We keep getting calls from growers and spraying contractors with small, awkward plots who want their own aircraft and can't wait for batteries to charge in a field. So I want a six-rotor crop-spraying drone that makes its own electricity: a petrol generator good for 4.5 kW on a 49 V bus, and 11 L of spray on board. Each one is built to order for a single customer, and I expect about 60 a year. It should put out 2 L/min, fly half an hour between fuel stops, and still have a minute of power to land if the engine quits with the tank full.

It works off a trailer, so no more than 2.6 m across the propeller tips. For the road it has to pack down, so that the body and whatever stays on it fit a 900 x 900 mm bay, 750 mm high. The customer does that every day, often alone and tired, so it must not be possible to mix up anything that comes apart or to leave a lead or hose unconnected. Two people lift it, so keep it under 22 kg with no fuel or spray. It lands in stubble and needs 60 mm clear under its lowest point, and it should survive a 3 g landing with everything full. Everything gets wet with spray mist. There has to be one button on the outside that stops rotors, pump and engine, even when the electronics have hung.

We're a small metal and plastics workshop. We have nobody who can lay up carbon or glass, and the runs are too short for elaborate tooling, so plan around that.

---

**What 33 kg asks of six rotors**

I start from take-off mass, because it sets the power. My dry budget is 17 kg, but when I add up the pieces I get about 19.5 kg. With 11 kg of spray and 2.5 kg of petrol that is 33 kg, and I size everything for it. A hover needs 33 x 9.81 / 6 = 54 N a rotor.

I choose 29 inch propellers. The disc is 0.43 m², so the air goes down at √(54 / (2 x 1.2 x 0.43)) = 7.2 m/s and the ideal power is about 390 W. With a figure of merit of 0.70 and 0.82 for motor and controller, six rotors take 4.1 kW, or 83 A at 49 V. A 24 inch propeller would need 4.1 x 29 / 24 = 5.0 kW, more than the generator gives. A 32 inch one would save power, but with the same tip gap the aircraft grows to about 2.54 m and uses up nearly all of the trailer. At 29 inch the motors sit 800 mm out along the arms, neighbouring tips clear by about 53 mm, and the span is 2.31 m.

Each motor turns at about 2,900 rpm in the hover and gives 560 W / 304 rad/s = 1.8 N m, against 2.2 rated. For control I want 100 N a rotor. That takes about 3.4 N m, and the motor peaks at 4.5. I buy the stator and magnet ring and turn the base, shaft and bell here. The shaft runs in two 6901 bearings, 26 mm between centres, and drives the propeller directly. Three propellers turn each way, so their torques cancel.

**Where the liquid and the heat go**

The spray is a third of the mass and it drains away, so its tank belongs on the thrust axis. I put it inside the body and hang the generator below. The other way round, exhaust, cooling air and a hot cylinder would be in a closed plastic shell, and the set is 200 mm tall where the tank needs 150.

The spray tank is 324 mm across and its floor falls to a central outlet. The filler stands in a well of the hatch, so spills run off over the dome. A pump under the belly feeds four nozzles in the side and rear pods. At 2 L/min each 015 tip passes 0.5 L/min, which takes a little over 2 bar; the pump is rated 4.

The fuel tank is a cross between four hangers, with a snout that brings its filler out past the belly. The engine plate hangs below it on rubber, at 160 x 160 mm centres. Each rubber pair sits on a steel post over a 20 mm washer, and the plate's hole is 13 mm, so the engine cannot drop if a rubber fails.

**An arm that comes off every day**

Folding arms would keep the wiring whole, but they do not fit. An arm reaches 553 mm beyond the body's stub. Folded sideways it runs into the next stub, about 310 mm away. Folded down from 493 mm height it reaches the ground, and folded up it stands over a metre high. So the arms plug in.

Full thrust puts 100 N x 0.488 m = 49 N m into the joint. A turned aluminium socket stands 80 mm out of each stub, and a sleeve bonded in the arm slides over it. Two M4 screws, above and below, lock it, and an O-ring keeps spray out. The arm is a bought carbon tube, 72 mm outside and 70 inside, which gets round our lack of lay-up. Even across the holes for the lock screws it sees only 44,000 / 3,200 = 14 MPa, perhaps 70 at a hole's edge against 300 or more for such tube, so stiffness and room for the joint set its size, not strength.

Power, signal and hose mate by themselves as the arm goes home. A pointed pin reaches its hole 16 mm before the end of the stroke, ahead of the 10 mm contacts. Its angle differs on every arm, so an arm goes home only on its own socket.

**A frame inside a plastic skin**

A nylon shell alone is too soft to hold six arms. I stand six 20 mm aluminium bulkheads between a 3 mm belly plate and a 1.5 mm deck. An arm's moment at the bulkhead, 62 N m, becomes a pair of forces of 62 / 0.155 = 400 N in the two plates. The shell is held between the deck on its rim and the skid rails under its floor, with metal rings in its floor so that structural screws never squeeze nylon.

At 60 a year, rotational moulding suits body, pods and both tanks: hollow pieces without seams, from simple moulds. It asks for even walls and generous radii, and openings are routed or drilled afterwards. The dome is vacuum-formed ABS. Plates are laser-cut, round parts turned, and small shaped parts such as plug carriers and the control box are printed in nylon, with no tool at all.

The skids are welded frames of 25 x 12 x 1.2 mm aluminium tube, each held by four M5 screws, with a bolted flat bar across at each end. A 3 g landing puts 33 x 9.81 x 3 / 4 = 243 N on a leg and about 70 MPa at the front legs' brace holes.

**Power, and stopping it**

The engine is a 79 cc two-stroke rated 5.2 kW at 10,000 rpm. After 10 % lost in the generator and 3 % in the rectifier, 4.5 kW or 92 A remains. A servo works the throttle through two equal 14 mm levers to hold the bus voltage.

Full thrust takes 210 A for seconds. Two six-cell 2.2 Ah packs in series supply the other 118 A; they are good for 165. They also land the aircraft: 98 Wh at 4.1 kW is 86 s.

The stop button lies in the 5 V line that holds in the rotor contactor and lets the ignition run. Pressing it cuts rotors, pump and engine with no processor involved.

Heavy leads rise through grommets in belly and deck to a fused distribution board. Each arm's pair goes down again beside its bulkhead and into the side of the socket, and the spray hoses run round inside the hull.

**Building and servicing**

The belly plate goes into the body first, then bulkheads, sockets, hangers, pump and skids, then the spray tank. The deck arrives with its electronics fitted and closes the frame. Fuel tank and tray follow, then the engine from below. Arms are built on the bench. Dome, hatch and propellers come last. The hatch lifts off once the filler cap is unscrewed, and the dome takes six screws more. The engine comes down on four, once its hoses and leads are off.

**Check against the brief**

- 11 L of spray: met, about 11.2 L brimful with the nominal 2.5 mm wall; half a millimetre more would take 0.15 L of that. There is no baffle and no level sensor, so slosh has to be felt out in flight.
- 4.5 kW at 49 V: to be tested, and the weakest point of the design. The ratings leave 9 A over a full hover, or 8 A after pump and electronics, and charging the packs takes up to 4 A of that. If the figure of merit is 0.55 and the drive 0.75, the hover takes 5.7 kW and the set cannot hold it. The engine and generator are also small for their ratings, and a set that truly gives 4.5 kW may be larger. I promise no sustained hover with a full tank until one has run on the bench.
- 2 L/min: to be tested. It is within the pump's and tips' ratings, but the pump may not give its full flow and pressure together, and hoses and anti-drip valves take some.
- Half an hour on one fuelling: to be tested. At an assumed 0.55 kg/kWh, 3.4 L lasts just under an hour.
- One minute after engine failure: 86 s if full packs are run flat, to be tested. A fifth of the full charge should stay in, which leaves 0.8 x 86 = 69 s, so they must be at least 0.2 + 60 / 86 = 90 % charged. If the hover takes 5.7 kW, even full packs give only 50 s and must be larger. Below the charge needed the flight controller does not let the rotors start, and in flight it warns the pilot.
- 2.6 m span: met, 2.31 m.
- Transport bay: met, about 790 x 710 x 653 mm without arms.
- Arms that cannot be swapped, leads that cannot be forgotten: missed, for want of a lock that cannot be forgotten either. Pin and plugs keep the arms from being swapped and join their leads and hoses. Propellers stay on their arms, but a spare of the wrong hand fits every motor; each hand needs its own hole pattern, which isn't in the model yet. The packs' main plug is joined by hand, but without it the engine cannot be started. Nothing warns of a lock screw left out, though, and with none in, an arm can slide off its socket and part its plugs. The screws must give way to captive sprung pins that snap home by themselves, with switches that keep the rotors from starting until all are in. They enter the joint behind its O-ring, so each needs a seal of its own. Pins, seals and switches have to be worked out, and the play they leave has to be tested.
- 22 kg dry: about 19.5 kg estimated, over my own budget; to be weighed. The stop button's rod, the sprung pins and the stiffer arms come on top. They have 22 - 19.5 = 2.5 kg between them, but each kilogram also takes 83 x (34 / 33)^1.5 - 83 = 4 A of the 8 A left over in a full hover, so 2 kg would leave nothing to charge the packs.
- 60 mm clearance: met, 77 mm under the spark plug cap.
- 3 g landing: to be tested. The 70 MPa at the brace holes becomes 140 if two legs take it all, against 240 for 6061-T6. Beside the welds only about 110 is left, and the stress there, like that in the belly plate, must be worked out before release.
- Spray mist: the arm joints have O-rings and the hatch has a foam seal; to be tested with a hose. Mist also enters the pods through the open motors. The controllers are potted and the pods drain, but sealed bearings and coated windings have yet to be specified. The control box only clicks shut, with a gap of 0.2 mm round its base and two slots for the blade that frees the cover. Silicone therefore closes the gap, the slots and the places where studs and button pass through, and is cut to open the box. Silicone grease fills the plug, and the button is a sealed one.
- Stop button: missed. The circuit does all that is asked, but the button sits under the belly, inside the ring of propellers, so anyone who presses it while they turn has to reach in under them. It must move out between two arms on a rod, to 1.3 m from the centre, since the propeller tips reach 2.31 / 2 = 1.16 m; the rod comes off for the road, and the 5 V line closes only once it has locked in place. Its mount, lock and contacts have to be worked out. If that lock shook open in flight all six rotors would stop, so it has to be tested on a shaker.

One more risk is the arms. With the give of socket, bulkhead and stub I estimate their first mode at 50 to 60 Hz, and a loaded hover turns at 48 rev/s. I will tap-test the first aircraft and balance every propeller. Full thrust turns at 48 x √(100 / 54) = 65 rev/s, right through that band, so arm and joint must be stiffened until the mode lies near 70 Hz. Much higher is no better, because two blades pass the arm twice a turn, at 2 x 48 x √(19.5 / 33) = 74 Hz in a hover with dry tanks. Both are within a tenth of 70, so a run-up through all speeds must still show that no arm starts to swing; the walls and weight this takes have to be worked out.

**A stop button under turning propellers**

The model that follows does not yet have the rod, the sprung pins, the stiffer arms or a hole pattern for each hand of propeller. All four hold up its release.

design.py (build123d, millimetres) builds the pieces and their assembly, and ends with product, the parts list, where each made piece names the folder of its shop programs. Its other words: bodies: what moves as one, the first standing still; joins: how the copies of a body hold; joints: a tree, each at 0 in the pose drawn; loops: pins that close a linkage; cables: drawn only; order: each copy with the way it comes from, and how far; show: about six seconds of the product at work; slack: loose by nature, but captive; carries: the load of its use; yearly: how many are made in a year; spec: the ratings, loads, sizes and flows of such a product; drives: what moves each axis; tools: tool points with their payload; balances: it walks, flies, swims or balances. Part 1 of 4:

FILE: design.py
"""Hybrid six-rotor spraying drone: petrol generator, 49 V bus, 11 L tank."""
import functools
from math import atan, cos, degrees, pi, radians, sin, sqrt, tan

from build123d import *


BELLY, RIM = 410, 570
WAIST_Z, WAIST_R, FLANK_R, BODY_EDGE_R = 497, 248, 100, 6
SHELL = 2  # wall of body and pods
MOUTH_R = 191.5
STUB_END, STUB_BLEND = 312, 68
CROWN, DOME_R, DOME_D, DOME_WALL, DOME_FOOT = 653, 320, 423, 1.8, RIM + 2
GASKET_T = 3  # foam, squeezed by a third
HATCH_R, HATCH_GAP, HATCH_WALL, RIDGE_R = 146.5, 0.6, 1.6, 4
LEDGE_R, RECESS_R, DOME_POST_R, DOME_POST = 128, 143.8, 134.5, 40
MAGNET_D, MAGNET_H, STRIKE_T = 10, 3, 2
SEAL_R, SEAL_W, SEAL_T, SEAL_RIB, SEAL_SQUEEZE = 141.8, 3.4, 2, 1.2, 0.65  # a rib of the hatch presses on a foam ring
WELL_X, WELL_R, WELL_FLOOR, WELL_HOLE_D = 92, 56, 2, 80  # the filler stands in a well of the hatch that drains over the dome
GRIP_X, GRIP_DEPTH, GRIP_LIP = (56, 90), 16, 3  # finger pockets under the skin on both sides of the well

# Arms: x runs out along the arm, z is the motor's axis
ARMS = [-30 + 60 * k for k in range(6)]
ARM_ROOT_Z, DIHEDRAL, ARM_LENGTH, ARM_D = 463, 5.5, 800, 72
POD_D, POD_H, POD_BLEND, POD_EDGE_R = 130, 75, 25, 3
POD_MOUTH_D, POD_FLOOR_D = 98.6, 90
TUBE_BORE, POD_NECK, POD_SPIGOT_D, POD_SPIGOT_L = 70, 68, 69.7, 30  # the pod is bonded into a carbon tube and the joint is filled and painted
POD_WAY_D, POD_WAY_Z, POD_PIN_X, WEEP_D, WEEP_X = 22, 8, -78, 4, (404, 707)  # the pod's closed end keeps water out of the tube; both drain at their lowest point
PIN_D, PIN_L, PIN_HOLE, SOCKET_PIN_X = 3, 6, 3.05, 186  # pins clock pod and socket while the epoxy cures
LOCK_X, TAB_L, TAB_W, TAB_T = 356, 22, 26, 1.2
BUSH_D, BUSH_HOLE, INSERT_D, INSERT_PITCH, INSERT_L, INSERT_TOP = 10, 10.1, 6, 0.75, 6, 32.2  # two lock screws, above and below, in steel bushes and inserts
SPIGOT_D, SPIGOT_L, SPIGOT_PLAY, SOCKET_BORE = 65, 80, 0.08, 62.6  # H8/e7, with room for the anodising
SHELL_BORE, BORE_DEPTH, COLLAR_D, COLLAR_L = 69, 60, 68.7, 20  # the stub is bored 0.5 a side for the socket's collar
SLEEVE_D, SLEEVE_L, SLEEVE_WAIST_D, SLEEVE_WAISTS = 69.8, 88, 67, [(322, 349), (363, 392)]  # bonded on three lands
LAND_FROM, LAND_TO, LAND_BORE, SEAL_X, SEAL_GROOVE = 347, 360, 56.6, 349.5, 2
WAY_X, WAY_D, WAY_RIM = 226, 22, 4  # cross hole for leads and hose
CARRIER_T, CARRIER_WALL, PLUG_W, PLUG_H, PLUG_L, PLUG_Z, UNION_Z, UNION_D, PLUG_FLANGE = 5, 1.6, 26, 13, 16, 8, -16, 11, 1.5
KEYS_AT, KEY_W, KEY_L = (0, 140, -140), 5, 2.5  # three lugs in notches give each carrier its depth and its angle
GUIDE_R, GUIDE_D, GUIDE_L, GUIDE_LEAD = 23, 4, 24, 1.5  # the pointed pin enters its countersunk hole before the contacts meet
GUIDES_AT = [75, -75, 100, -100, 125, -125]  # each arm has a place of its own for it, and fits no other socket
SPIGOT_END = STUB_END + SPIGOT_L
MATING_X = SPIGOT_END + PLUG_FLANGE

# Decks and bulkheads
BELLY_PLATE_T, DECK_T = 3, 1.5  # the belly plate bears the full tank and the generator in a 3 g landing
FLOOR, DECK_TOP = BELLY + SHELL + BELLY_PLATE_T, RIM + DECK_T
BELLY_PLATE_R, DECK_R = 190, 200
BULKHEAD_X, BULKHEAD_T, BULKHEAD_RING_D, BULKHEAD_LIP, BULKHEAD_BORE, BULKHEAD_WEB = 184, 20, 71, 2, 65.3, 2.5
FOOT_SCREW_R, HEAD_SCREW_R, HEAD_SCREW_Y = 184, 170.5, 18
LEAD_HOLE_R, LEAD_HOLE_TURN, LEAD_HOLE_D, BELLY_HOLE_D = 177, 22, 22, 16  # an XT60 plug passes the deck's grommets
MAIN_HOLE_R, MAIN_HOLE_AT, MAIN_HOLE_D, PACK_HOLE_AT, PUMP_HOLE_AT = 175, 184, 24, 167, 68
OUTLET_HOLE_D, BULKHEAD_THREAD = 36, 10
SPACER_RING = {3: 8, 5: 10}  # metal rings in the belly's skin take the screws' clamping force
SPOKE, SADDLE_R, SADDLE_RAIL, SADDLE_BAR = 44, (96, 150), 5, (132, 142)  # four saddles on the belly plate's spokes carry the spray tank

# Motor cup and pod cover, from the middle of the pod
CUP_D, CUP_BORE, CUP_FLANGE_D, CUP_FLANGE = 98, 96, 103, 1.2
CUP_UNDER, MOTOR_Z, CUP_FLOOR, CUP_PILOT = 22.5, 24.5, 26, 46.1  # the motor stands in a recess of the floor
POD_POST_R, CUP_LEAD_X, CUP_LEAD_D, CUP_VENT_R, CUP_VENT_D, CUP_EYE_D = 39, 34, 16, 35, 20, 20
COVER_D, COVER_T, FIN_H, FIN_T, FIN_PITCH, FINS = 102, 1.5, 4.5, 1.5, 6, 6
ESC_FROM, ESC_TO, ESC_W, ESC_H = -20, 38, 32, 14
NOZZLE_X, NOZZLE_HOLE, SEAT_CORNER, DRAIN_AT, DRAIN_D = -34, 10.4, 2.5, (-41, 12), 3  # the drain lies on the low side; the nozzle's hole is a hexagon
SPRAYING = [2, 3, 4, 5]  # the side and rear arms have nozzles

# Motor, from the middle of the pod
MOTOR_D, RING_Z, RING_TOP, RING_BORE = 92, MOTOR_Z + 7, MOTOR_Z + 27, 88.6
STATOR_D, STATOR_BORE, STACK_Z, STACK_TOP, SLOTS, POLES = 83, 42, MOTOR_Z + 10, MOTOR_Z + 24, 36, 42
BASE_D, TOWER_D, TOWER_TOP, MOTOR_PCD = 46, 30, MOTOR_Z + 32, 33
SHAFT_D, BEARING_D, BEARING_W, INNER_RING_D, SHOULDER_BORE, SPACER_D = 12, 24, 6, 15.8, 21.5, 15  # 6901
BELL_UNDER, BELL_TOP, BELL_RIM, SPOKES, SPOKE_W = MOTOR_Z + 34, MOTOR_Z + 40, 3, 12, 3.6
WINDOW_FROM, WINDOW_TO, WINDOW_R = 22, 44, 2.2
BELL_PRESS, PILOT_D, PILOT_H, END_WASHER, BELL_SPIGOT, ARCH_R, VAULT_R = 0.03, 15, 5, 1.2, 2, 9, 6
STATOR_SEAT, SEAT_TOP, BELL_SEAT, SPACER_BORE = STATOR_BORE - 0.04, STACK_TOP - 4, RING_BORE - 0.06, SHAFT_D + 0.2  # stator and magnet ring are bonded
BEARING_SEAT, BASE_THREAD, SHAFT_THREAD = BEARING_D - 0.01, 10, 12  # M7 for the 6901 bearings
SHAFT_END, BEARING_GAP = MOTOR_Z + 0.3, TOWER_TOP - MOTOR_Z - 2 * BEARING_W  # the end screw clamps inner rings, sleeve, spacer and bell

# Propellers, 29 x 9.5 inch. Stations: radius, chord, thickness, pitch angle, sweep, lift
HUB_D, HUB_H, PROP_PCD, PROP_PLATE = 40, 8, 31, 2.5
BLADE = [(4, 37, 7.2, 0, 0, 0), (14, 37, 7.2, 0, 0, 0), (24, 36, 7.2, 0, 0, 0), (42, 33, 7, 9, 0, 0), (62, 41, 6.5, 21, -2, -1), (86, 56, 6, 22, -6, -2), (118, 62, 5.4, 18, -7, -2), (165, 59, 4.6, 13, -5, -1),
         (215, 53, 3.9, 10, -3, 0), (265, 46, 3.1, 9, -2, 1), (310, 38, 2.5, 8, -1, 2), (345, 29, 1.9, 7, -1, 3), (368, 15, 1.2, 6, -3, 3)]
PROP_ANGLES = [67, 109, 168, 66, 107, 1]
SPIN = [-1, 1, -1, -1, 1, 1]  # +1 is anticlockwise from above; three of each hand, so their torques cancel

# Skids; +x is the front
FOOT_X, FOOT_Y, SPLAY, LEG_LEAN = 329, 231, 17, 19
BAR_T, BAR_W, BAR_WALL = 12, 25, 1.2
RAIL_HALF, RAIL_NUT_X, RAIL_ACCESS_D = 187, 105, 10.5
RAIL_CHAMFER = 0.3  # on the rail's open ends and the mouths of its large holes
BRACE_AT, BRACE_W, BRACE_T, BRACE_PITCH, BRACE_THREAD = {"rear": 314, "front": 350}, 25, 8, 11, 12  # up the leg; the rear one lies lower
CRUSH_D, CRUSH_L, CRUSH_HOLE = 7, 24, 7.2  # sleeves keep the screws from crushing the legs
FOOT_Z = BAR_W / 2 * sin(radians(SPLAY))
RAIL_Y = FOOT_Y - (BELLY - BAR_T - FOOT_Z) * tan(radians(SPLAY))
FOOT_SCREW_Y = (RAIL_Y - FOOT_SCREW_R / 2) / cos(pi / 6)  # one screw of each corner bulkhead goes through a rail
RAIL_SCREW_X = FOOT_SCREW_R * cos(pi / 6) - FOOT_SCREW_Y / 2

# Fuel tank, hangers and the boxes on the tray
HANGER_AT, HANGER_W, HANGER_T, HANGER_SLOT, HANGER_PITCH = 80, 26, 10, 11, 18
TRAY_TOP, TRAY_T, TRAY_BEND, DAMPER_D, DAMPER_H, ENGINE_PLATE = 297, 2, 2, 20, 15, 3
DAMPER_NECK, DAMPER_BORE, DAMPER_RING, SNUBBER_T = 13, 9, 8, 1.2  # the engine plate lies between two rubbers on a steel post, over a washer wider than its hole
FUEL_REAR, FUEL_FRONT, FUEL_Y, FUEL_HALF_X, FUEL_HALF_Y, FUEL_H, FUEL_EDGE_R = 116, 138, 129, 65, 47, 89, 7
TANK_WALL, FUEL_HOLE_D, PICKUP, SENDER, FITTING_D, FUEL_PAD_T = 2.5, 32, (36, -82), (-40, 30), 16, 18
SNOUT_Y, SNOUT_TURN, SNOUT_L, SNOUT_W, SNOUT_UNDER, SNOUT_DROP = 4, 25, 104, 54, 45, 17.5  # the tank's snout brings the filler out past the belly, between two arms
STEM_L, CLUNK, CLUNK_D, CLUNK_L = 24, (10, 70), 11, 22  # a weighted filter on a soft hose follows the fuel
BOX_FROM, BOX_TO, BOX_DEPTH, BOX_Z, BOX_H, BOX_WALL = -52, 30, 34, 337, 48, 2
BOX_BASE, BOX_BOSS, BOX_STUD_X, CONTROL_L, CONTROL_W, CONTROL_T, CONTROL_X, CONTROL_EDGE = 2.5, 7, 14, 56, 38, 1.6, 8, 3.5
BOX_PLUG_OUT, BOX_BUTTON_OUT = 10, 22
LOOM_SOCKET, BUTTON_SOCKET = (-22.5, 0), (-10, 14)  # on the control board
SENSOR_Y, SENSOR_Z, SENSOR_W, SENSOR_H, SENSOR_T, SENSOR_PITCH = -22, 338, 48, 46, 28, 34
FLANGE_X, FLANGE_Y = FUEL_REAR + 1 + TRAY_T, FUEL_Y + 1 + TRAY_T  # outer faces of the tray's flanges

# Generator set, from the middle of the crankcase
CRANK = (-12, -10, 215)
ENGINE_TOP = TRAY_TOP - TRAY_T - DAMPER_H - ENGINE_PLATE - CRANK[2]
CASE_END, FAN_R, CARB_X, CARB_Z, CARB_FACE, CARB_SIZE = 28, 58, -3, -47, -46, 36
FILTER_D, FILTER_L, STACK_L = 68, 70, 11
CARB_BORE, CARB_FLANGE, INSULATOR_T, CARB_GASKET_T, CARB_GASKET_GAP = 16, (28, 37), 4, 0.5, 0.44  # the intake screws squeeze the gaskets
PULSE_AT, PULSE_D = (10, 7), 2.5  # crankcase pulses drive the carburettor's fuel pump through this hole
BARREL_X, BARREL_D, GENERATOR_STACK = -2, 59, 26  # bore 52, stroke 37
FILTER_SEAT_D, FILTER_NECK_D, BUTTON_AT = 50, 58, (-40, -78)
RECTIFIER_IN, RECTIFIER_OUT, PLUG_SEAT = -45, -58, -102
ENGINE_BOLTS = [(x, y) for x in (-18, 16) for y in (-22, 22)]
RECTIFIER_BOLTS = [(x, (RECTIFIER_IN + RECTIFIER_OUT) / 2) for x in (-12, 40)]
EXHAUST_Z, EXHAUST_BOLTS, MUFFLER_IN, MUFFLER_OUT, CARB_BOLT, STATOR_BOLT = -62, (-12, 20), 55, 96, 13, 17
LEVER, LINK, LINK_T, THROTTLE_SWING, SERVO_X, SERVO_LUGS = 14, 40, 2, 37.5, 39, (-19, 23)
CLIP_D, CLIP_T, CLIP_PLAY = 1.9, 0.5, 0.3  # E-clips keep the link on its pins
THROTTLE_Y, LINK_X = CARB_FACE - CARB_SIZE / 2, CARB_X + CARB_SIZE / 2 + 3.4

# Spray gear and avionics
TANK_R, TANK_TOP, TANK_EDGE_R, SUMP_R, SUMP_RISE = 162, 565, 16, 60, 8
TANK_PAD_D, TANK_PAD_T, SIDE_PAD_Z, SIDE_PAD_T = 64, 7, 36, 12  # foam, squeezed by about a third
BAY_TURN = 60  # the filler lies this way from the front; the places on the deck are measured with x toward it
FILLER_X, FILLER_HOLE_D, OUTLET_D = 88, 72, 20
PUMP_Y, METER_X, MANIFOLD_X, HOSE_Z, DELIVERY_Z, SMALL_HOLE_D = 155, -38, -86, 392, 374, 10.5
PUMP_LUGS, METER_LUGS, LUG_T = [(-6, 10), (90, 4)], [(-19, 8), (19, 8)], {4: 4, 3: 3}  # both are screwed on from below
BOARD_X, BOARD_R, BOARD_T, BOARD_POST, STACK_POST_R, STACK_POST, MOUNT_H, AVIONICS_T = -18, 65, 2, 8, 40, 20, 8, 2
OUTLET_R, OUTLETS_AT, PUMP_AT, ACCESSORY_AT, FEED_AT, AVIONICS_AT = 56, [303, 333, 48, 113, 211, 241], 18, 72, 92, 270  # sockets on the distribution board
TERMINAL_R, TERMINAL_H, TERMINALS_AT = 55, 8, {"bus 1": 138, "bus 2": 152, "return": 171, "pack": 185}
FUSE_R, FUSE_PEG_D = 46.5, 2.4  # a fuse holder stands before each outlet
PACK_L, PACK_W, PACK_H, PACK_Y, PACK_FLOOR, PACK_PAD, PACK_SCREW_Y, STRAP_X, STRAP_W = 105, 47, 38, 92, 3, 1, 12, 30, 16
CONTACTOR_R, CONTACTOR_AT, CONTACTOR_SIZE, MANAGER_R, MANAGER_SIZE, MODULE_PITCH = 108, 150, (40, 34, 16), 124, (40, 56, 16), 28
COMPASS_R, COMPASS_AT, COMPASS_POST, COMPASS_PITCH, COMPASS_H = 177, 12, 50, 22, 8  # it hangs under the deck's front, 190 or more from the paired heavy leads, 320 from the generator
RADIO_R, RADIOS_AT, RADIO_L, GNSS_D, GNSS_H = (94, 117), 212, (36, 46), 50, 13
BOARD_Z = DECK_TOP + BOARD_POST
AVIONICS_Z = BOARD_Z + BOARD_T + STACK_POST + MOUNT_H
LEDGE_TOP = DECK_TOP + DOME_POST + DOME_WALL
DOME_CENTRE = CROWN - DOME_R
GNSS_Z = AVIONICS_Z + AVIONICS_T + STACK_POST + AVIONICS_T

CLEAR = {2.5: 2.9, 3: 3.4, 4: 4.5, 5: 5.5}
CORE = {2.5: 2.05, 3: 2.5, 4: 3.3, 5: 4.2}
CLINCH_HOLE = {3: 4.2, 4: 5.4, 5: 6.4}
CUT = Mode.SUBTRACT
SIGNS = (-1, 1)
CORNERS = [(1, 1), (-1, 1), (-1, -1), (1, -1)]
FLIP = Rot(180, 0, 0)


def polar(r, angle):
    return r * cos(radians(angle)), r * sin(radians(angle))


def circle_of(r, count, first=0):
    return [polar(r, first + 360 * k / count) for k in range(count)]


def turned_by(angle, x, y):
    return x * cos(radians(angle)) - y * sin(radians(angle)), x * sin(radians(angle)) + y * cos(radians(angle))


def facing(at, way):
    """A place whose z points that way."""
    return Plane(origin=at, z_dir=way).location


def seen_from_above(place, points):
    return [tuple((place * Pos(*p)).position)[:2] for p in points]


ARM = [Pos(0, 0, ARM_ROOT_Z) * Rot(0, 0, a) * Rot(0, -DIHEDRAL, 0) for a in ARMS]
POD = [a * Pos(ARM_LENGTH, 0, 0) for a in ARM]
ROTOR = [p * Rot(0, 0, angle - a) for p, a, angle in zip(POD, ARMS, PROP_ANGLES)]
ALONG_ARM = Rot(0, 90, 0) * Rot(0, 0, 180)  # a turned piece: its z along the arm, its x up
SIDES = [Rot(0, 0, 0), Rot(0, 0, 180)]
SKID = Pos(0, -FOOT_Y, FOOT_Z) * Rot(-SPLAY, 0, 0)
LEG = {hand: SKID * Pos(-hand * FOOT_X, 0, 0) * Rot(0, hand * LEG_LEAN, 0) * Pos(hand * BAR_T / 2, 0, 0) for hand in SIGNS}
BRACE_LEAN = atan(tan(radians(LEG_LEAN)) / cos(radians(SPLAY)))
BRACE_END = {end: (LEG[1] * Pos(0, BAR_W / 2, at)).position for end, at in BRACE_AT.items()}
BRACE = {end: Plane(origin=(p.X, 0, p.Z), x_dir=(sin(BRACE_LEAN), 0, cos(BRACE_LEAN)), z_dir=(0, 1, 0)).location for end, p in BRACE_END.items()}
ENGINE = Pos(*CRANK)
CARB = ENGINE * Pos(CARB_X, THROTTLE_Y, CARB_Z)
INTAKE = ENGINE * Pos(CARB_X, CARB_FACE - CARB_SIZE, CARB_Z) * Rot(90, 0, 0)
BOX = Pos((BOX_FROM + BOX_TO) / 2, -FLANGE_Y, BOX_Z) * Rot(90, 0, 0)
SNOUT = Pos(FUEL_FRONT, SNOUT_Y, 0) * Rot(0, 0, SNOUT_TURN)
SNOUT_MOUTH = Pos(SNOUT_L, 0, FUEL_H - SNOUT_DROP) * Rot(0, 45, 0)
FUEL_FILLER = SNOUT * SNOUT_MOUTH
BAY = Rot(0, 0, BAY_TURN)
STACK = BAY * Pos(BOARD_X, 0, 0)
CONTACTOR = BAY * Rot(0, 0, CONTACTOR_AT) * Pos(CONTACTOR_R, 0, DECK_TOP)
MANAGER = BAY * Pos(-MANAGER_R, 0, DECK_TOP)
COMPASS = Rot(0, 0, COMPASS_AT) * Pos(COMPASS_R, 0, RIM - COMPASS_POST)
FILLER = polar(FILLER_X, BAY_TURN)

FOOT_SCREWS = [turned_by(a, FOOT_SCREW_R, s * FOOT_SCREW_Y) for a in ARMS for s in SIGNS]
HEAD_SCREWS = [turned_by(a, HEAD_SCREW_R, s * HEAD_SCREW_Y) for a in ARMS for s in SIGNS]
RAIL_NUTS = [(x * RAIL_NUT_X, y * RAIL_Y) for x, y in CORNERS]
HANGERS = [(x * HANGER_AT, y * HANGER_AT) for x, y in CORNERS]
HANGER_SCREWS = [(x + s * HANGER_PITCH / 2, y) for x, y in HANGERS for s in SIGNS]
PUMP_SCREWS = [(x, PUMP_Y + y) for x, y in PUMP_LUGS]
METER_SCREWS = [(METER_X + x, PUMP_Y + y) for x, y in METER_LUGS]
LEAD_HOLES = [polar(LEAD_HOLE_R, a) for a in [a + LEAD_HOLE_TURN for a in ARMS] + [PUMP_HOLE_AT]]
MAIN_HOLE, PACK_HOLE, PUMP_HOLE = polar(MAIN_HOLE_R, MAIN_HOLE_AT), polar(MAIN_HOLE_R, PACK_HOLE_AT), polar(MAIN_HOLE_R, 55)
DOME_POSTS = circle_of(DOME_POST_R, 6, ARMS[0])
STACK_POSTS = circle_of(STACK_POST_R, 4)
PACK_SCREWS = seen_from_above(BAY, [(0, side * PACK_Y + s * PACK_SCREW_Y) for side in SIGNS for s in SIGNS])
MODULE_HOLES = [(s * MODULE_PITCH / 2, 0) for s in SIGNS]
MODULE_SCREWS = seen_from_above(CONTACTOR, MODULE_HOLES) + seen_from_above(MANAGER, MODULE_HOLES)
COMPASS_HOLES = [(0, s * COMPASS_PITCH / 2) for s in SIGNS]
DECK_NUTS = DOME_POSTS + seen_from_above(STACK, STACK_POSTS) + PACK_SCREWS + MODULE_SCREWS
POD_POSTS = circle_of(POD_POST_R, 4, 45)
MOTOR_SCREWS = circle_of(MOTOR_PCD / 2, 4, 45)
PROP_SCREWS = circle_of(PROP_PCD / 2, 4, 45)
CONTROL_SCREWS = [(x * (CONTROL_L / 2 - CONTROL_EDGE), y * (CONTROL_W / 2 - CONTROL_EDGE)) for x, y in CORNERS]
# Holes through the belly and the belly plate: diameter, places
BELLY_HOLES = [(OUTLET_HOLE_D, [(0, 0)]), (MAIN_HOLE_D, [MAIN_HOLE]), (BELLY_HOLE_D, [PACK_HOLE, PUMP_HOLE]), (SMALL_HOLE_D, [(MANIFOLD_X, PUMP_Y)])]
SKIN_HOLES = [(SPACER_RING[5] + 0.2, FOOT_SCREWS + RAIL_NUTS), (SPACER_RING[3] + 0.2, HANGER_SCREWS), (CLEAR[4], PUMP_SCREWS), (CLEAR[3], METER_SCREWS)]
BELLY_NUTS = [(CLINCH_HOLE[5], RAIL_NUTS), (CLINCH_HOLE[4], PUMP_SCREWS), (CLINCH_HOLE[3], METER_SCREWS)]
CUP_HOLES = [(CUP_EYE_D, [(0, 0)]), (CLEAR[4], MOTOR_SCREWS), (CUP_LEAD_D, [(CUP_LEAD_X, 0)]), (CUP_VENT_D, circle_of(CUP_VENT_R, 4)[1:])]
COVER_HOLES = [(CLEAR[3], POD_POSTS), (DRAIN_D, [DRAIN_AT])]


# Features that many pieces share; each works on the part that is being built

def block(x, y, z, mode=Mode.ADD, r=0, about=Axis.Z):
    """A box between two values on each axis, with the edges along one axis rounded."""
    solid = Solid.make_box(x[1] - x[0], y[1] - y[0], z[1] - z[0], Plane((x[0], y[0], z[0])))
    add(solid.fillet(r, solid.edges().filter_by(about)) if r else solid, mode=mode)


def rod(start, end, d, mode=Mode.ADD):
    way = Vector(end) - Vector(start)
    add(Solid.make_cylinder(d / 2, way.length, Plane(origin=start, z_dir=way)), mode=mode)


def about_x(count):
    return Locations(*[Rot(360 * k / count, 0, 0) for k in range(count)])


def holes(places, d, z0, z1):
    with Locations(*[(x, y, (z0 + z1) / 2) for x, y in places]):
        Cylinder(d / 2, abs(z1 - z0), mode=CUT)


def tapped(at, way, m, depth):
    """A blind thread, with its core hole three deeper."""
    at, way = Vector(at), Vector(way).normalized()
    rod(at - way, at + way * depth, m, CUT)
    rod(at, at + way * (depth + 3), CORE[m], CUT)


def spin(points, mode=Mode.ADD):
    """Revolves an outline of (radius, z) about Z."""
    with BuildSketch(Plane.XZ) as section:
        Polygon(*points, align=None)
    revolve(section.sketch, axis=Axis.Z, mode=mode)


def ring(outside, bore, z0, z1, mode=Mode.ADD):
    spin([(bore / 2, z0), (outside / 2, z0), (outside / 2, z1), (bore / 2, z1)], mode)


def sectors(inner, outer, count, first, spoke, corner):
    """The windows between spokes, as a sketch."""
    with BuildSketch() as windows:
        Circle(outer)
        Circle(inner, mode=CUT)
        with PolarLocations((inner + outer) / 2, count, first):
            Rectangle(outer - inner + spoke, spoke, mode=CUT)
        fillet([v for v in windows.vertices() if len([e for e in windows.edges() if e.geom_type == GeomType.LINE and e.distance_to(v) < 0.01])], corner)
    return windows.sketch


# Shells

@functools.cache
def hull(wall=0):
    """The body as it leaves the mould, or with a wall the room inside it."""
    with BuildPart() as part:
        with BuildSketch(Plane.XZ) as section:
            with Locations((WAIST_R - FLANK_R, WAIST_Z)):
                Circle(FLANK_R - wall)
            with Locations((0, (BELLY + RIM) / 2)):
                Rectangle(WAIST_R - FLANK_R, RIM - BELLY, align=(Align.MIN, Align.CENTER))
                Rectangle(2 * WAIST_R, RIM - BELLY - 2 * wall, align=(Align.MIN, Align.CENTER), mode=Mode.INTERSECT)
            fillet([v for v in section.vertices() if 1 < v.X < WAIST_R - 20], BODY_EDGE_R - wall)
        revolve(axis=Axis.Z)
        for arm in ARM:
            rod((arm * Pos(WAIST_R - 40, 0, 0)).position, (arm * Pos(STUB_END - wall, 0, 0)).position, ARM_D - 2 * wall)
        fillet(part.edges().filter_by(GeomType.BSPLINE), STUB_BLEND + wall)
    return part.part


def make_body():
    with BuildPart() as part:
        add(hull())
        add(hull(SHELL), mode=CUT)
        holes([(0, 0)], 2 * MOUTH_R, RIM - 5, RIM + 1)
        with Locations(*[arm * Pos(STUB_END, 0, 0) * ALONG_ARM for arm in ARM]):  # bored for the sockets
            Cylinder(SHELL_BORE / 2, 2 * BORE_DEPTH, mode=CUT)
        for d, places in BELLY_HOLES + SKIN_HOLES:
            holes(places, d, BELLY - 1, BELLY + SHELL + 1)
    return part.part


def dome_z(r, under=0):
    return DOME_CENTRE + sqrt((DOME_R - under) ** 2 - r * r)


def dome_form(under, bottom):
    """The dome's outside, or its inside that far under it, as a solid down to z = bottom."""
    step, ledge = RECESS_R + under * tan(pi / 8), LEDGE_TOP - under
    with BuildPart() as part:
        with BuildSketch(Plane.XZ) as section:
            with Locations((0, DOME_CENTRE)):
                Circle(DOME_R - under)
            with Locations((0, bottom)):
                Rectangle(DOME_R, DOME_R, align=Align.MIN, mode=Mode.INTERSECT)
            Polygon((0, ledge), (step, ledge), (step + CROWN - ledge, CROWN), (0, CROWN), align=None, mode=CUT)  # recess for the hatch
            fillet(section.vertices().sort_by(Axis.Y)[-1], RIDGE_R - under)
        revolve(axis=Axis.Z)
    return part.part


def make_dome():
    with BuildPart() as part:
        add(dome_form(0, DOME_FOOT))
        add(dome_form(DOME_WALL, RIM), mode=CUT)
        rod((0, 0, RIM), (0, 0, CROWN), DOME_D, Mode.INTERSECT)
        holes([(0, 0)], 2 * LEDGE_R, LEDGE_TOP - 5, LEDGE_TOP + 1)
        holes(DOME_POSTS, CLEAR[3], LEDGE_TOP - 5, LEDGE_TOP + 1)
    return part.part


def make_dome_gasket():
    with BuildPart() as part:
        with BuildSketch():
            Circle(DOME_D / 2 + 1.5)
            Circle(DECK_R + 6, mode=CUT)
        extrude(amount=GASKET_T)
    return part.part


def make_hatch_seal():
    with BuildPart() as part:
        with BuildSketch():
            Circle(SEAL_R + SEAL_W / 2)
            Circle(SEAL_R - SEAL_W / 2, mode=CUT)
        extrude(amount=SEAL_T)
    return part.part


HATCH_UNDER = LEDGE_TOP + STRIKE_T + 0.1  # its magnets sit on steel discs under the dome's screws
WELL_TOP = HATCH_UNDER + WELL_FLOOR


def under_skin(depth):
    """All that lies at least so far under the hatch's outside."""
    with BuildPart() as part:
        with BuildSketch(Plane.XZ):
            with Locations((0, DOME_CENTRE)):
                Circle(DOME_R - depth)
            with Locations((0, LEDGE_TOP)):
                Rectangle(HATCH_R, DOME_R, align=Align.MIN, mode=Mode.INTERSECT)
        revolve(axis=Axis.Z)
    return part.part


def well(wall, floor, depth):
    """The filler's well and its two finger pockets, that much wider all round; the pockets end so far under the skin."""
    r, side = WELL_R + wall, WELL_R + GRIP_DEPTH + wall
    skin = under_skin(depth)
    with BuildPart() as part:
        block((GRIP_X[0] - wall, GRIP_X[1] + wall), (-side, side), (floor, CROWN), r=5 + wall)
        add(skin, mode=Mode.INTERSECT)
        rod((WELL_X, 0, floor), (WELL_X, 0, CROWN), 2 * r)
        block((WELL_X, 2 * HATCH_R), (-r, r), (floor, CROWN))
    return part.part


def make_hatch():
    """The filler neck lets it on in one position only, and the filler's cap locks it."""
    rim, foot = LEDGE_R + 0.5, RECESS_R - HATCH_GAP + HATCH_UNDER - LEDGE_TOP - 0.2
    walls, room = well(HATCH_WALL, HATCH_UNDER, 1) & under_skin(0.5), well(0, WELL_TOP, GRIP_LIP)
    with BuildPart() as part:
        with BuildSketch(Plane.XZ):
            with BuildLine():
                RadiusArc((0, CROWN), (HATCH_R, dome_z(HATCH_R)), DOME_R)
                Polyline((HATCH_R, dome_z(HATCH_R)), (HATCH_R, HATCH_UNDER + HATCH_R - foot), (foot, HATCH_UNDER), (rim, HATCH_UNDER), (rim, dome_z(rim, HATCH_WALL)))
                RadiusArc((0, CROWN - HATCH_WALL), (rim, dome_z(rim, HATCH_WALL)), DOME_R - HATCH_WALL)
                Line((0, CROWN - HATCH_WALL), (0, CROWN))
            make_face()
        revolve(axis=Axis.Z)
        with BuildSketch(Plane.XY.offset(LEDGE_TOP)):  # the rim is cored out between the magnets
            add(sectors(rim - 2, SEAL_R - SEAL_RIB, 6, ARMS[0], MAGNET_D + 5, 2))
        extrude(amount=dome_z(SEAL_R, HATCH_WALL) - LEDGE_TOP, mode=CUT)
        with BuildPart():
            add(walls)
            rod((0, 0, LEDGE_TOP), (0, 0, CROWN), 2 * SEAL_R, Mode.INTERSECT)
        add(room, mode=CUT)
        holes([(FILLER_X, 0)], WELL_HOLE_D, LEDGE_TOP, WELL_TOP + 1)
        ring(2 * SEAL_R + SEAL_RIB, 2 * SEAL_R - SEAL_RIB, LEDGE_TOP + SEAL_T - SEAL_SQUEEZE, HATCH_UNDER + 0.5)
        holes(DOME_POSTS, MAGNET_D + 0.2, LEDGE_TOP, LEDGE_TOP + STRIKE_T + MAGNET_H)
    return part.part


@functools.cache
def bulb(wall=0):
    """The pod as it leaves the mould, or with a wall the room inside it."""
    with BuildPart() as part:
        with BuildSketch() as section:
            Circle(POD_D / 2 - wall)
            Rectangle(POD_NECK - wall / 2, ARM_D - 2 * wall, align=(Align.MAX, Align.CENTER))
            fillet([v for v in section.vertices() if -POD_D / 2 < v.X < 0 and abs(v.Y) > 1], POD_BLEND + wall)
            Rectangle(POD_NECK + POD_SPIGOT_L - wall, POD_SPIGOT_D - 2 * wall, align=(Align.MAX, Align.CENTER))
            fillet(section.vertices().group_by(Axis.X)[0], POD_EDGE_R - wall)
            split(bisect_by=Plane.XZ, keep=Keep.BOTTOM)
        revolve(axis=Axis.X)
        Box(3 * POD_D, 2 * POD_D, POD_H - 2 * wall, mode=Mode.INTERSECT)
        fillet([e for flat in part.faces().filter_by(Axis.Z) for e in flat.edges()], POD_EDGE_R - wall)
    return part.part


POD_END = -POD_NECK - POD_SPIGOT_L
POD_DRILLINGS = [(POD_PIN_X, PIN_HOLE), (WEEP_X[1] - ARM_LENGTH, WEEP_D)]  # from below, through tube and spigot


def make_pod():
    with BuildPart() as part:
        add(bulb())
        add(bulb(SHELL), mode=CUT)
        holes([(0, 0)], POD_MOUTH_D, POD_H / 2 - 4, POD_H / 2 + 1)
        holes([(0, 0)], POD_FLOOR_D, -POD_H / 2 - 1, -POD_H / 2 + 4)
        rod((POD_END - 1, 0, POD_WAY_Z), (POD_END + SHELL + 1, 0, POD_WAY_Z), POD_WAY_D, CUT)
        for x, d in POD_DRILLINGS:
            holes([(x, 0)], d, -ARM_D, 0)
    return part.part


def make_arm_tube():
    with BuildPart() as part:
        rod((STUB_END, 0, 0), (ARM_LENGTH - POD_NECK, 0, 0), ARM_D)
        rod((STUB_END, 0, 0), (ARM_LENGTH, 0, 0), TUBE_BORE, CUT)
        holes([(LOCK_X, 0)], BUSH_HOLE, -ARM_D, ARM_D)
        for x, d in [(WEEP_X[0] - ARM_LENGTH, WEEP_D), *POD_DRILLINGS]:
            holes([(ARM_LENGTH + x, 0)], d, -ARM_D, 0)
    return part.part


# Frame inside the body

def make_belly_plate():
    with BuildPart() as part:
        with BuildSketch():
            Circle(BELLY_PLATE_R)
            add(sectors(SUMP_R + 4, PUMP_Y - 10, 4, 45, SPOKE, 10), mode=CUT)
        extrude(amount=BELLY_PLATE_T)
        for d, places in BELLY_HOLES + BELLY_NUTS + [(CLEAR[5], FOOT_SCREWS), (CLEAR[3], HANGER_SCREWS)]:
            holes(places, d, 0, BELLY_PLATE_T)
    return part.part


def make_deck():
    with BuildPart() as part:
        with BuildSketch():
            Circle(DECK_R)
            add(sectors(STACK_POST_R + 10, TANK_R - 5, 6, ARMS[0], 24, 8), mode=CUT)
            with Locations(polar(-TANK_R / 2, BAY_TURN)):  # a seventh spoke under the pack manager
                Rectangle(TANK_R, 20, rotation=BAY_TURN)
            with Locations(*seen_from_above(STACK, STACK_POSTS)):
                Circle(8)
            with Locations(FILLER):
                Circle(FILLER_HOLE_D / 2 + 5, mode=CUT)
        extrude(amount=DECK_T)
        for d, places in (CLEAR[4], HEAD_SCREWS), (LEAD_HOLE_D, LEAD_HOLES), (MAIN_HOLE_D, [MAIN_HOLE]), (CLINCH_HOLE[3], DECK_NUTS), (CLEAR[3], seen_from_above(COMPASS, COMPASS_HOLES)):
            holes(places, d, 0, DECK_T)
    return part.part


def bulkhead_outline():
    """Seen along the arm: x across, y up from the arm's axis; both ends have stock for their slanted faces."""
    bottom, top, web, boss = -67, 92, BULKHEAD_WEB, 17.5
    foot, head, ring_r = 2 * FOOT_SCREW_Y + 10, 2 * HEAD_SCREW_Y + 9, BULKHEAD_RING_D / 2
    with BuildSketch() as windows:
        for width, y, end, up in (head, HEAD_SCREW_Y, top, 1), (foot, FOOT_SCREW_Y, bottom, -1):
            with Locations((0, (end - up * (web + 2)) / 2)):
                Rectangle(width - 2 * web, abs(end) - web - 2)
            with Locations(*[(s * y, end) for s in SIGNS]):  # bosses for the threads
                Rectangle(width - 2 * y, 2 * boss, mode=CUT)
        Circle(ring_r, mode=CUT)
        fillet(windows.vertices().filter_by(lambda v: abs(Vector(v).length - ring_r) < 0.01), 2.6)
        fillet(windows.vertices().filter_by(lambda v: min(abs(v.Y - end) for end in (top - boss, bottom + boss, top - web - 2, bottom + web + 2)) < 0.01), 2.6)
    with BuildSketch() as outline:
        Circle(ring_r)
        Rectangle(foot, -bottom, align=(Align.CENTER, Align.MAX))
        Rectangle(head, top, align=(Align.CENTER, Align.MIN))
        fillet([v for v in outline.vertices() if 1 < abs(v.Y) < ring_r], 8)
        add(windows.sketch, mode=CUT)
    return outline.sketch


SOCKET_PIN = Pos(0, 0, ARM_ROOT_Z) * Rot(0, -DIHEDRAL, 0) * facing((SOCKET_PIN_X, BULKHEAD_RING_D / 2, 0), (0, -1, 0))


def make_bulkhead():
    face = Plane((Pos(0, 0, ARM_ROOT_Z) * Rot(0, -DIHEDRAL, 0)) * Plane.YZ.offset(BULKHEAD_X - BULKHEAD_T / 2).location)
    outline = bulkhead_outline()
    with BuildPart() as part:
        with BuildSketch(face):
            add(outline)
            Circle(SOCKET_BORE / 2, mode=CUT)
        extrude(amount=BULKHEAD_T)
        with BuildSketch(face.offset(BULKHEAD_LIP)):
            Circle(BULKHEAD_BORE / 2)
        extrude(amount=BULKHEAD_T, mode=CUT)
        block((0, WAIST_R), (-50, 50), (FLOOR, RIM), Mode.INTERSECT)
        rod((SOCKET_PIN * Pos(0, 0, -1)).position, (SOCKET_PIN * Pos(0, 0, PIN_L)).position, PIN_HOLE, CUT)
        for s in SIGNS:
            tapped((FOOT_SCREW_R, s * FOOT_SCREW_Y, FLOOR), (0, 0, 1), 5, BULKHEAD_THREAD)
            tapped((HEAD_SCREW_R, s * HEAD_SCREW_Y, RIM), (0, 0, -1), 4, BULKHEAD_THREAD)
    return part.part


SOCKET_FROM = BULKHEAD_X - BULKHEAD_T / 2 + BULKHEAD_LIP


def key_notches(end):
    with Locations(*[Rot(0, 0, a) for a in KEYS_AT]):
        block((SOCKET_BORE / 2 - 2, ARM_D / 2), (-KEY_W / 2, KEY_W / 2), (end - KEY_L, end), CUT)


def make_socket():
    r, bore, land, fit = SPIGOT_D / 2, SOCKET_BORE / 2, LAND_BORE / 2, (SPIGOT_D - SPIGOT_PLAY) / 2
    with BuildPart() as part:
        spin([(bore, SOCKET_FROM), (r - 0.4, SOCKET_FROM), (r, SOCKET_FROM + 0.4), (r, STUB_END - COLLAR_L - 3), (COLLAR_D / 2, STUB_END - COLLAR_L), (COLLAR_D / 2, STUB_END), (fit, STUB_END),
              (fit, SPIGOT_END - 1.5), (fit - 0.5, SPIGOT_END), (bore, SPIGOT_END), (bore, LAND_TO + 2), (land, LAND_TO), (land, LAND_FROM), (bore, LAND_FROM - 2)])
        ring(COLLAR_D, SOCKET_BORE, SEAL_X - SEAL_GROOVE / 2, SEAL_X + SEAL_GROOVE / 2, CUT)  # for a 62 x 1.5 O-ring
        rod((0, -SPIGOT_D, WAY_X), (0, SPIGOT_D, WAY_X), WAY_D, CUT)
        rod((-SPIGOT_D, 0, LOCK_X), (SPIGOT_D, 0, LOCK_X), INSERT_D, CUT)
        rod((0, 0, SOCKET_PIN_X), (0, -SPIGOT_D, SOCKET_PIN_X), PIN_HOLE, CUT)
        key_notches(SPIGOT_END)
    return part.part


def make_sleeve():
    r, bore, end = SLEEVE_D / 2, SPIGOT_D / 2, STUB_END + SLEEVE_L
    with BuildPart() as part:
        spin([(bore + 0.4, STUB_END), (r, STUB_END), (r, end - 1.5), (r - 0.5, end), (SOCKET_BORE / 2, end), (SOCKET_BORE / 2, SPIGOT_END + 1.5), (bore, SPIGOT_END + 0.5), (bore, STUB_END + 1.2)])
        for waist in SLEEVE_WAISTS:
            ring(ARM_D, SLEEVE_WAIST_D, *waist, CUT)
        rod((-SPIGOT_D, 0, LOCK_X), (SPIGOT_D, 0, LOCK_X), BUSH_HOLE, CUT)
        key_notches(end)
    return part.part


def plug_carrier(k):
    """The same for the socket and the sleeve of one arm; only a spraying arm's has a hole for the hose."""
    r, wall, guide = SOCKET_BORE / 2 - 0.15, CARRIER_WALL, polar(GUIDE_R, GUIDES_AT[k])
    bores = [(guide, GUIDE_D + 0.3)] + [((UNION_Z, 0), UNION_D + 0.3)] * (k in SPRAYING)
    with BuildPart() as part:
        spin([(r - wall, 0), (r - 0.4, 0), (r, 0.4), (r, CARRIER_T), (0, CARRIER_T), (0, CARRIER_T - wall), (r - wall, CARRIER_T - wall)])
        with Locations(*[Rot(0, 0, a) for a in KEYS_AT]):
            block((r - 1, SPIGOT_D / 2 - 0.6), (0.1 - KEY_W / 2, KEY_W / 2 - 0.1), (CARRIER_T - KEY_L, CARRIER_T))
        for grown, mode in (wall, Mode.ADD), (0, CUT):
            block([PLUG_Z + s * (PLUG_H / 2 + 0.15 + grown) for s in SIGNS], [s * (PLUG_W / 2 + 0.15 + grown) for s in SIGNS], (0, CARRIER_T), mode)
            for place, d in bores:
                rod((*place, 0), (*place, CARRIER_T), d + 2 * grown, mode)
        with Locations((*guide, CARRIER_T)):
            Cone(bores[0][1] / 2, bores[0][1] / 2 + GUIDE_LEAD, GUIDE_LEAD, align=(Align.CENTER, Align.CENTER, Align.MAX), mode=CUT)
    return part.part


def make_plug_carrier_a():
    return plug_carrier(0)


def make_plug_carrier_b():
    return plug_carrier(1)


def make_plug_carrier_c():
    return plug_carrier(2)


def make_plug_carrier_d():
    return plug_carrier(3)


def make_plug_carrier_e():
    return plug_carrier(4)


def make_plug_carrier_f():
    return plug_carrier(5)


TAB_TOP, BUSH_H = ARM_D / 2 + 0.1 + TAB_T, (ARM_D - SPIGOT_D) / 2


def make_lock_tab():
    with BuildPart() as part:
        rod((-TAB_L / 2, 0, 0), (TAB_L / 2, 0, 0), 2 * TAB_TOP)
        rod((-TAB_L / 2, 0, 0), (TAB_L / 2, 0, 0), 2 * (TAB_TOP - TAB_T), CUT)
        block((-TAB_L / 2, TAB_L / 2), (-TAB_W / 2, TAB_W / 2), (0, ARM_D), Mode.INTERSECT, 2)
        holes([(0, 0)], BUSH_D + 0.3, 0, ARM_D)
    return part.part


BUSH_SINK = [(4.58, BUSH_H), (CLEAR[4] / 2, BUSH_H - 2.33), (CLEAR[4] / 2, 0)]  # countersink for ISO 10642 M4


def make_lock_bush():  # it clocks the sleeve in the tube and bears on the socket
    with BuildPart() as part:
        spin([*BUSH_SINK, (BUSH_D / 2, 0), (BUSH_D / 2, BUSH_H)])
    return part.part


# Pod and motor

def make_motor_cup():
    top, under = POD_H / 2 + CUP_FLANGE, CUP_UNDER
    with BuildPart() as part:
        spin([(0, under), (CUP_D / 2 - 0.6, under), (CUP_D / 2, under + 0.6), (CUP_D / 2, POD_H / 2), (CUP_FLANGE_D / 2, POD_H / 2), (CUP_FLANGE_D / 2, top - 0.6), (CUP_FLANGE_D / 2 - 0.6, top),
              (CUP_BORE / 2, top), (CUP_BORE / 2, CUP_FLOOR), (CUP_PILOT / 2, CUP_FLOOR), (CUP_PILOT / 2, MOTOR_Z), (0, MOTOR_Z)])
        for d, places in CUP_HOLES + [(3, POD_POSTS)]:
            holes(places, d, under, CUP_FLOOR)
    return part.part


def nozzle_seat(across, rotation=0):
    """A hexagon: its steps are those of the arms, so every fan can lie across the track."""
    with BuildSketch() as seat:
        RegularPolygon(across / 2, 6, major_radius=False, rotation=rotation)
        fillet(seat.vertices(), SEAT_CORNER)
    return seat.sketch


def make_pod_cover():  # the speed controller's heat sink, fins up as it is milled
    seat = Pos(NOZZLE_X, 0) * nozzle_seat(NOZZLE_HOLE, 30)
    with BuildPart() as part:
        with BuildSketch():
            Circle(COVER_D / 2)
        extrude(amount=COVER_T)
        with BuildSketch(Plane.XY.offset(COVER_T)):
            with Locations(((ESC_FROM + ESC_TO) / 2, 0)), GridLocations(0, FIN_PITCH, 1, FINS):
                Rectangle(ESC_TO - ESC_FROM, FIN_T)
        extrude(amount=FIN_H)
        for d, places in COVER_HOLES:
            holes(places, d, 0, COVER_T)
        extrude(seat, amount=COVER_T, mode=CUT)
    return part.part

def make_motor_base():
    seat, shoulder, stator = BEARING_SEAT / 2, SHOULDER_BORE / 2, STATOR_SEAT / 2
    with BuildPart() as part:
        spin([(seat + 0.4, MOTOR_Z), (BASE_D / 2 - 0.5, MOTOR_Z), (BASE_D / 2, MOTOR_Z + 0.5), (BASE_D / 2, STACK_Z), (stator, STACK_Z), (stator, SEAT_TOP - 0.5), (stator - 0.5, SEAT_TOP),
              (TOWER_D / 2, SEAT_TOP), (TOWER_D / 2, TOWER_TOP - 0.5), (TOWER_D / 2 - 0.5, TOWER_TOP), (seat + 0.4, TOWER_TOP), (seat, TOWER_TOP - 0.4), (seat, TOWER_TOP - BEARING_W),
              (shoulder, TOWER_TOP - BEARING_W), (shoulder, MOTOR_Z + BEARING_W), (seat, MOTOR_Z + BEARING_W), (seat, MOTOR_Z + 0.4)])
        for x, y in MOTOR_SCREWS:
            tapped((x, y, MOTOR_Z), (0, 0, 1), 4, BASE_THREAD)
    return part.part


def make_motor_shaft():
    r, top = SHAFT_D / 2, BELL_TOP + PILOT_H
    with BuildPart() as part:
        spin([(0, SHAFT_END), (r - 0.5, SHAFT_END), (r, SHAFT_END + 0.5), (r, BELL_UNDER), (r + BELL_PRESS / 2, BELL_UNDER + 0.3), (r + BELL_PRESS / 2, BELL_TOP), (PILOT_D / 2, BELL_TOP),
              (PILOT_D / 2, top - 0.5), (PILOT_D / 2 - 0.5, top), (0, top)])
        holes([(0, 0)], CORE[5], SHAFT_END, top)
        holes([(0, 0)], 5, SHAFT_END, SHAFT_END + SHAFT_THREAD)
    return part.part


def make_bearing_spacer():
    with BuildPart() as part:
        ring(SPACER_D, SPACER_BORE, 0, BELL_UNDER - TOWER_TOP)
    return part.part


def make_distance_sleeve():  # keeps the end screw's pull off the balls
    with BuildPart() as part:
        ring(SPACER_D, SPACER_BORE, 0, BEARING_GAP)
    return part.part


BELL_ARCH = [(43.5, RING_TOP + BELL_RIM), (36, BELL_TOP - 2), (HUB_D / 2, BELL_TOP)]  # outside, from the rim to the hub
BELL_VAULT = [(35, BELL_UNDER), (41, RING_TOP + 1)]  # inside


def bell_windows(inset=0, corner=WINDOW_R):
    return sectors(WINDOW_FROM + inset, WINDOW_TO - inset, SPOKES, 180 / SPOKES, SPOKE_W + 2 * inset, corner)


def make_bell():
    r, spigot, windows = SHAFT_D / 2, BELL_SEAT / 2, bell_windows()
    with BuildPart() as part:
        with BuildSketch(Plane.XZ):
            with BuildLine():
                Polyline(BELL_VAULT[1], (BELL_VAULT[1][0], RING_TOP - BELL_SPIGOT), (spigot, RING_TOP - BELL_SPIGOT), (spigot, RING_TOP), (MOTOR_D / 2, RING_TOP), (MOTOR_D / 2, RING_TOP + BELL_RIM), BELL_ARCH[0])
                RadiusArc(BELL_ARCH[0], BELL_ARCH[1], -ARCH_R)
                Polyline(*BELL_ARCH[1:], (r + 0.5, BELL_TOP), (r, BELL_TOP - 0.5), (r, BELL_UNDER), BELL_VAULT[0])
                RadiusArc(*BELL_VAULT, VAULT_R)
            make_face()
        revolve(axis=Axis.Z)
        with BuildSketch(Plane.XY.offset(RING_TOP + 1)):
            add(windows)
        extrude(amount=BELL_TOP - RING_TOP, mode=CUT)
        holes(PROP_SCREWS, 3, BELL_UNDER, BELL_TOP)
    return part.part


def make_stator():  # laminations and windings
    with BuildPart() as part:
        ring(STATOR_BORE + 12, STATOR_BORE, STACK_Z, STACK_TOP)
        with PolarLocations(0, SLOTS):
            block((STATOR_BORE / 2 + 5, STATOR_D / 2 - 0.1), (-2.1, 2.1), (STACK_Z, STACK_TOP))
            block((STATOR_BORE / 2 + 8.5, STATOR_D / 2 - 2), (-2.45, 2.45), (STACK_Z - 3, STACK_TOP + 3), r=2.2, about=Axis.X)
    return part.part


def make_magnet_ring():
    with BuildPart() as part:
        ring(MOTOR_D, RING_BORE, RING_Z, RING_TOP)
        with PolarLocations(0, POLES):
            block((STATOR_D / 2 + 0.6, RING_BORE / 2 + 0.2), (-2.5, 2.5), (STACK_Z, STACK_TOP))
    return part.part


def aerofoil(radius, chord, thickness, pitch, sweep, lift):
    """An oval at the hub that becomes a cambered wing section; the leading edge is toward +y."""
    wing = min(1, max(0, (radius - 24) / 60))
    edges = []
    for side in SIGNS:
        points = []
        for k in range(9):
            c, s = cos(k * pi / 8), sin(k * pi / 8)
            y, z = turned_by(pitch, chord / 2 * c, side * thickness / 2 * s * (1 + 0.5 * wing * c) + 0.04 * chord * wing * (s * s - 0.6))
            points.append(Vector(radius, y + sweep, z + lift + HUB_H / 2))
        edges.append(Edge.make_spline(points, parameters=list(range(9))))
    return Wire(edges)


@functools.cache
def make_propeller_ccw():
    with BuildPart() as part:
        Cylinder(HUB_D / 2, HUB_H, align=(Align.CENTER, Align.CENTER, Align.MIN))
        with PolarLocations(0, 2):
            add(Solid.make_loft([aerofoil(*station) for station in BLADE]))
        holes([(0, 0)], PILOT_D + 0.1, 0, HUB_H)
        holes(PROP_SCREWS, 3.2, 0, HUB_H)
    return part.part


def make_propeller_cw():
    with BuildPart() as part:
        add(make_propeller_ccw())
        mirror(about=Plane.XZ, mode=Mode.REPLACE)
    return part.part


def make_propeller_plate():
    with BuildPart() as part:
        with BuildSketch() as outline:
            Circle(PROP_PCD / 2)
            with Locations(*PROP_SCREWS):
                Circle(4.3)
            fillet([v for v in outline.vertices() if abs(Vector(v).length - PROP_PCD / 2) < 0.01 and min(abs(v.X), abs(v.Y)) > 1], 2)
            Circle(9, mode=CUT)
        extrude(amount=PROP_PLATE)
        holes(PROP_SCREWS, CLEAR[3], 0, PROP_PLATE)
    return part.part


# Skids: each is sawn along z. An end is (z, mitre, bevel)

CORNER_MITRE = (90 + LEG_LEAN) / 2
CORNER_SET = BAR_T / 2 * tan(radians(CORNER_MITRE))
RUNNER_ENDS = [(s * (FOOT_X - CORNER_SET), s * CORNER_MITRE, 0) for s in SIGNS]
RAIL_ENDS = [(s * RAIL_HALF, 0, 0) for s in SIGNS]
BRACE_HOLES = {end: [at + s * BRACE_PITCH / 2 for s in SIGNS] for end, at in BRACE_AT.items()}
RAIL_HOLES = [s * x for s in SIGNS for x in (RAIL_NUT_X, RAIL_SCREW_X)]


def leg_ends(hand):
    lean, splay = radians(LEG_LEAN), radians(SPLAY)
    top = (BELLY - BAR_T - FOOT_Z) / cos(splay) / cos(lean) + BAR_T / 2 * tan(lean)
    return [(CORNER_SET, hand * CORNER_MITRE, 0), (top, hand * LEG_LEAN, degrees(atan(tan(splay) / cos(lean))))]


def brace_ends(end):
    slope = tan(radians(SPLAY))
    return [(-s * BRACE_END[end].Y, -s * degrees(atan(slope * cos(BRACE_LEAN))), s * degrees(atan(slope * sin(BRACE_LEAN)))) for s in SIGNS]


def brace_threads(end):
    """Mouth and way of the four threads, in line with the holes in the legs."""
    out = []
    for z in BRACE_HOLES[end]:
        mouth, deeper = [(BRACE[end].inverse() * LEG[1] * Pos(0, BAR_W / 2 + y, z)).position for y in (0, 1)]
        out += [(Vector(mouth.X, mouth.Y, s * mouth.Z), Vector((deeper - mouth).X, (deeper - mouth).Y, s * (deeper - mouth).Z)) for s in SIGNS]
    return out


def sawn(w, h, wall, ends):
    with BuildSketch(Plane.XY.offset(ends[0][0] - w - h)) as section:
        Rectangle(w, h)
        if wall:
            Rectangle(w - 2 * wall, h - 2 * wall, mode=CUT)
    extrude(section.sketch, amount=ends[1][0] - ends[0][0] + 2 * (w + h))
    for (z, mitre, bevel), keep in zip(ends, (Keep.TOP, Keep.BOTTOM)):
        split(bisect_by=Plane(origin=(0, 0, z), z_dir=(-tan(radians(mitre)), -tan(radians(bevel)), 1)), keep=keep)


def make_runner():
    with BuildPart() as part:
        sawn(BAR_T, BAR_W, BAR_WALL, RUNNER_ENDS)
    return part.part


def leg(end, mirrored):
    with BuildPart() as part:
        sawn(BAR_T, BAR_W, BAR_WALL, leg_ends(1))
        for z in BRACE_HOLES[end]:
            rod((0, 0, z), (0, BAR_W, z), CLEAR[4], CUT)
            rod((0, 0, z), (0, -BAR_W, z), CRUSH_HOLE, CUT)
        if mirrored:
            mirror(about=Plane.YZ, mode=Mode.REPLACE)
    return part.part


def make_rear_right_leg():
    return leg("rear", False)


def make_rear_left_leg():
    return leg("rear", True)


def make_front_left_leg():
    return leg("front", False)


def make_front_right_leg():
    return leg("front", True)


def make_top_rail():
    with BuildPart() as part:
        sawn(BAR_T, BAR_W, BAR_WALL, RAIL_ENDS)
        chamfer([edge for end in part.faces().filter_by(Axis.Z) for edge in end.outer_wire().edges()], RAIL_CHAMFER)
        for z in RAIL_HOLES:  # the screws bear on the upper wall and pass through the lower one
            rod((0, 0, z), (-BAR_T, 0, z), CLEAR[5], CUT)
            rod((0, 0, z), (BAR_T, 0, z), RAIL_ACCESS_D, CUT)
        chamfer(part.edges().filter_by(GeomType.CIRCLE).group_by(Axis.X)[-1], RAIL_CHAMFER)
    return part.part


def brace(end):
    with BuildPart() as part:
        sawn(BRACE_W, BRACE_T, 0, brace_ends(end))
        for mouth, way in brace_threads(end):
            tapped(mouth, way, 4, BRACE_THREAD)
    return part.part


def make_rear_brace():
    return brace("rear")


def make_front_brace():
    return brace("front")


# Tanks and what hangs under the belly

HANGER_H = BELLY - TRAY_TOP
HANGER_THREADS = [((0, 0, 0), (0, 1, 0), 5, 10), *[((s * HANGER_PITCH / 2, HANGER_H, 0), (0, -1, 0), 3, 8) for s in SIGNS]]


def hanger_outline():
    with BuildSketch() as outline:
        Rectangle(HANGER_W, HANGER_H, align=(Align.CENTER, Align.MIN))
        with Locations((0, HANGER_H / 2 + 2)):
            SlotOverall(HANGER_H - 32, HANGER_SLOT, rotation=90, mode=CUT)
    return outline.sketch


def make_hanger():
    with BuildPart() as part:
        extrude(hanger_outline(), amount=HANGER_T / 2, both=True)
        for threaded in HANGER_THREADS:
            tapped(*threaded)
    return part.part


BOX_TAB = (BOX_FROM + 4, BOX_TO - 4, BOX_Z + 20)  # from, to, top
SENSOR_TAB = (SENSOR_Y - 22, SENSOR_Y + 22, SENSOR_Z + 12)
BACK_TAB = (-20, 20, TRAY_TOP + 22)
BOX_STUDS = [(BOX_FROM + BOX_TO) / 2 + CONTROL_X + s * BOX_STUD_X for s in SIGNS]
SENSOR_STUDS = [SENSOR_Y + s * SENSOR_PITCH / 2 for s in SIGNS]


def tray_outline(reach_x, reach_y, reach_back):
    """The tray's floor, with its three tabs drawn out so far."""
    with BuildSketch() as outline:
        RectangleRounded(2 * HANGER_AT + HANGER_W, 2 * HANGER_AT + DAMPER_D + 2, 8)
        with Locations((BOX_TAB[0], -reach_y)):
            Rectangle(BOX_TAB[1] - BOX_TAB[0], reach_y, align=Align.MIN)
        with Locations((BACK_TAB[0], 0)):
            Rectangle(BACK_TAB[1] - BACK_TAB[0], reach_back, align=Align.MIN)
        with Locations((-reach_x, SENSOR_TAB[0])):
            Rectangle(reach_x, SENSOR_TAB[1] - SENSOR_TAB[0], align=Align.MIN)
        RectangleRounded(2 * HANGER_AT - 8, 2 * HANGER_AT - 16, 16, mode=CUT)
        with Locations(*HANGERS):
            Circle(CLEAR[5] / 2, mode=CUT)
    return outline.sketch
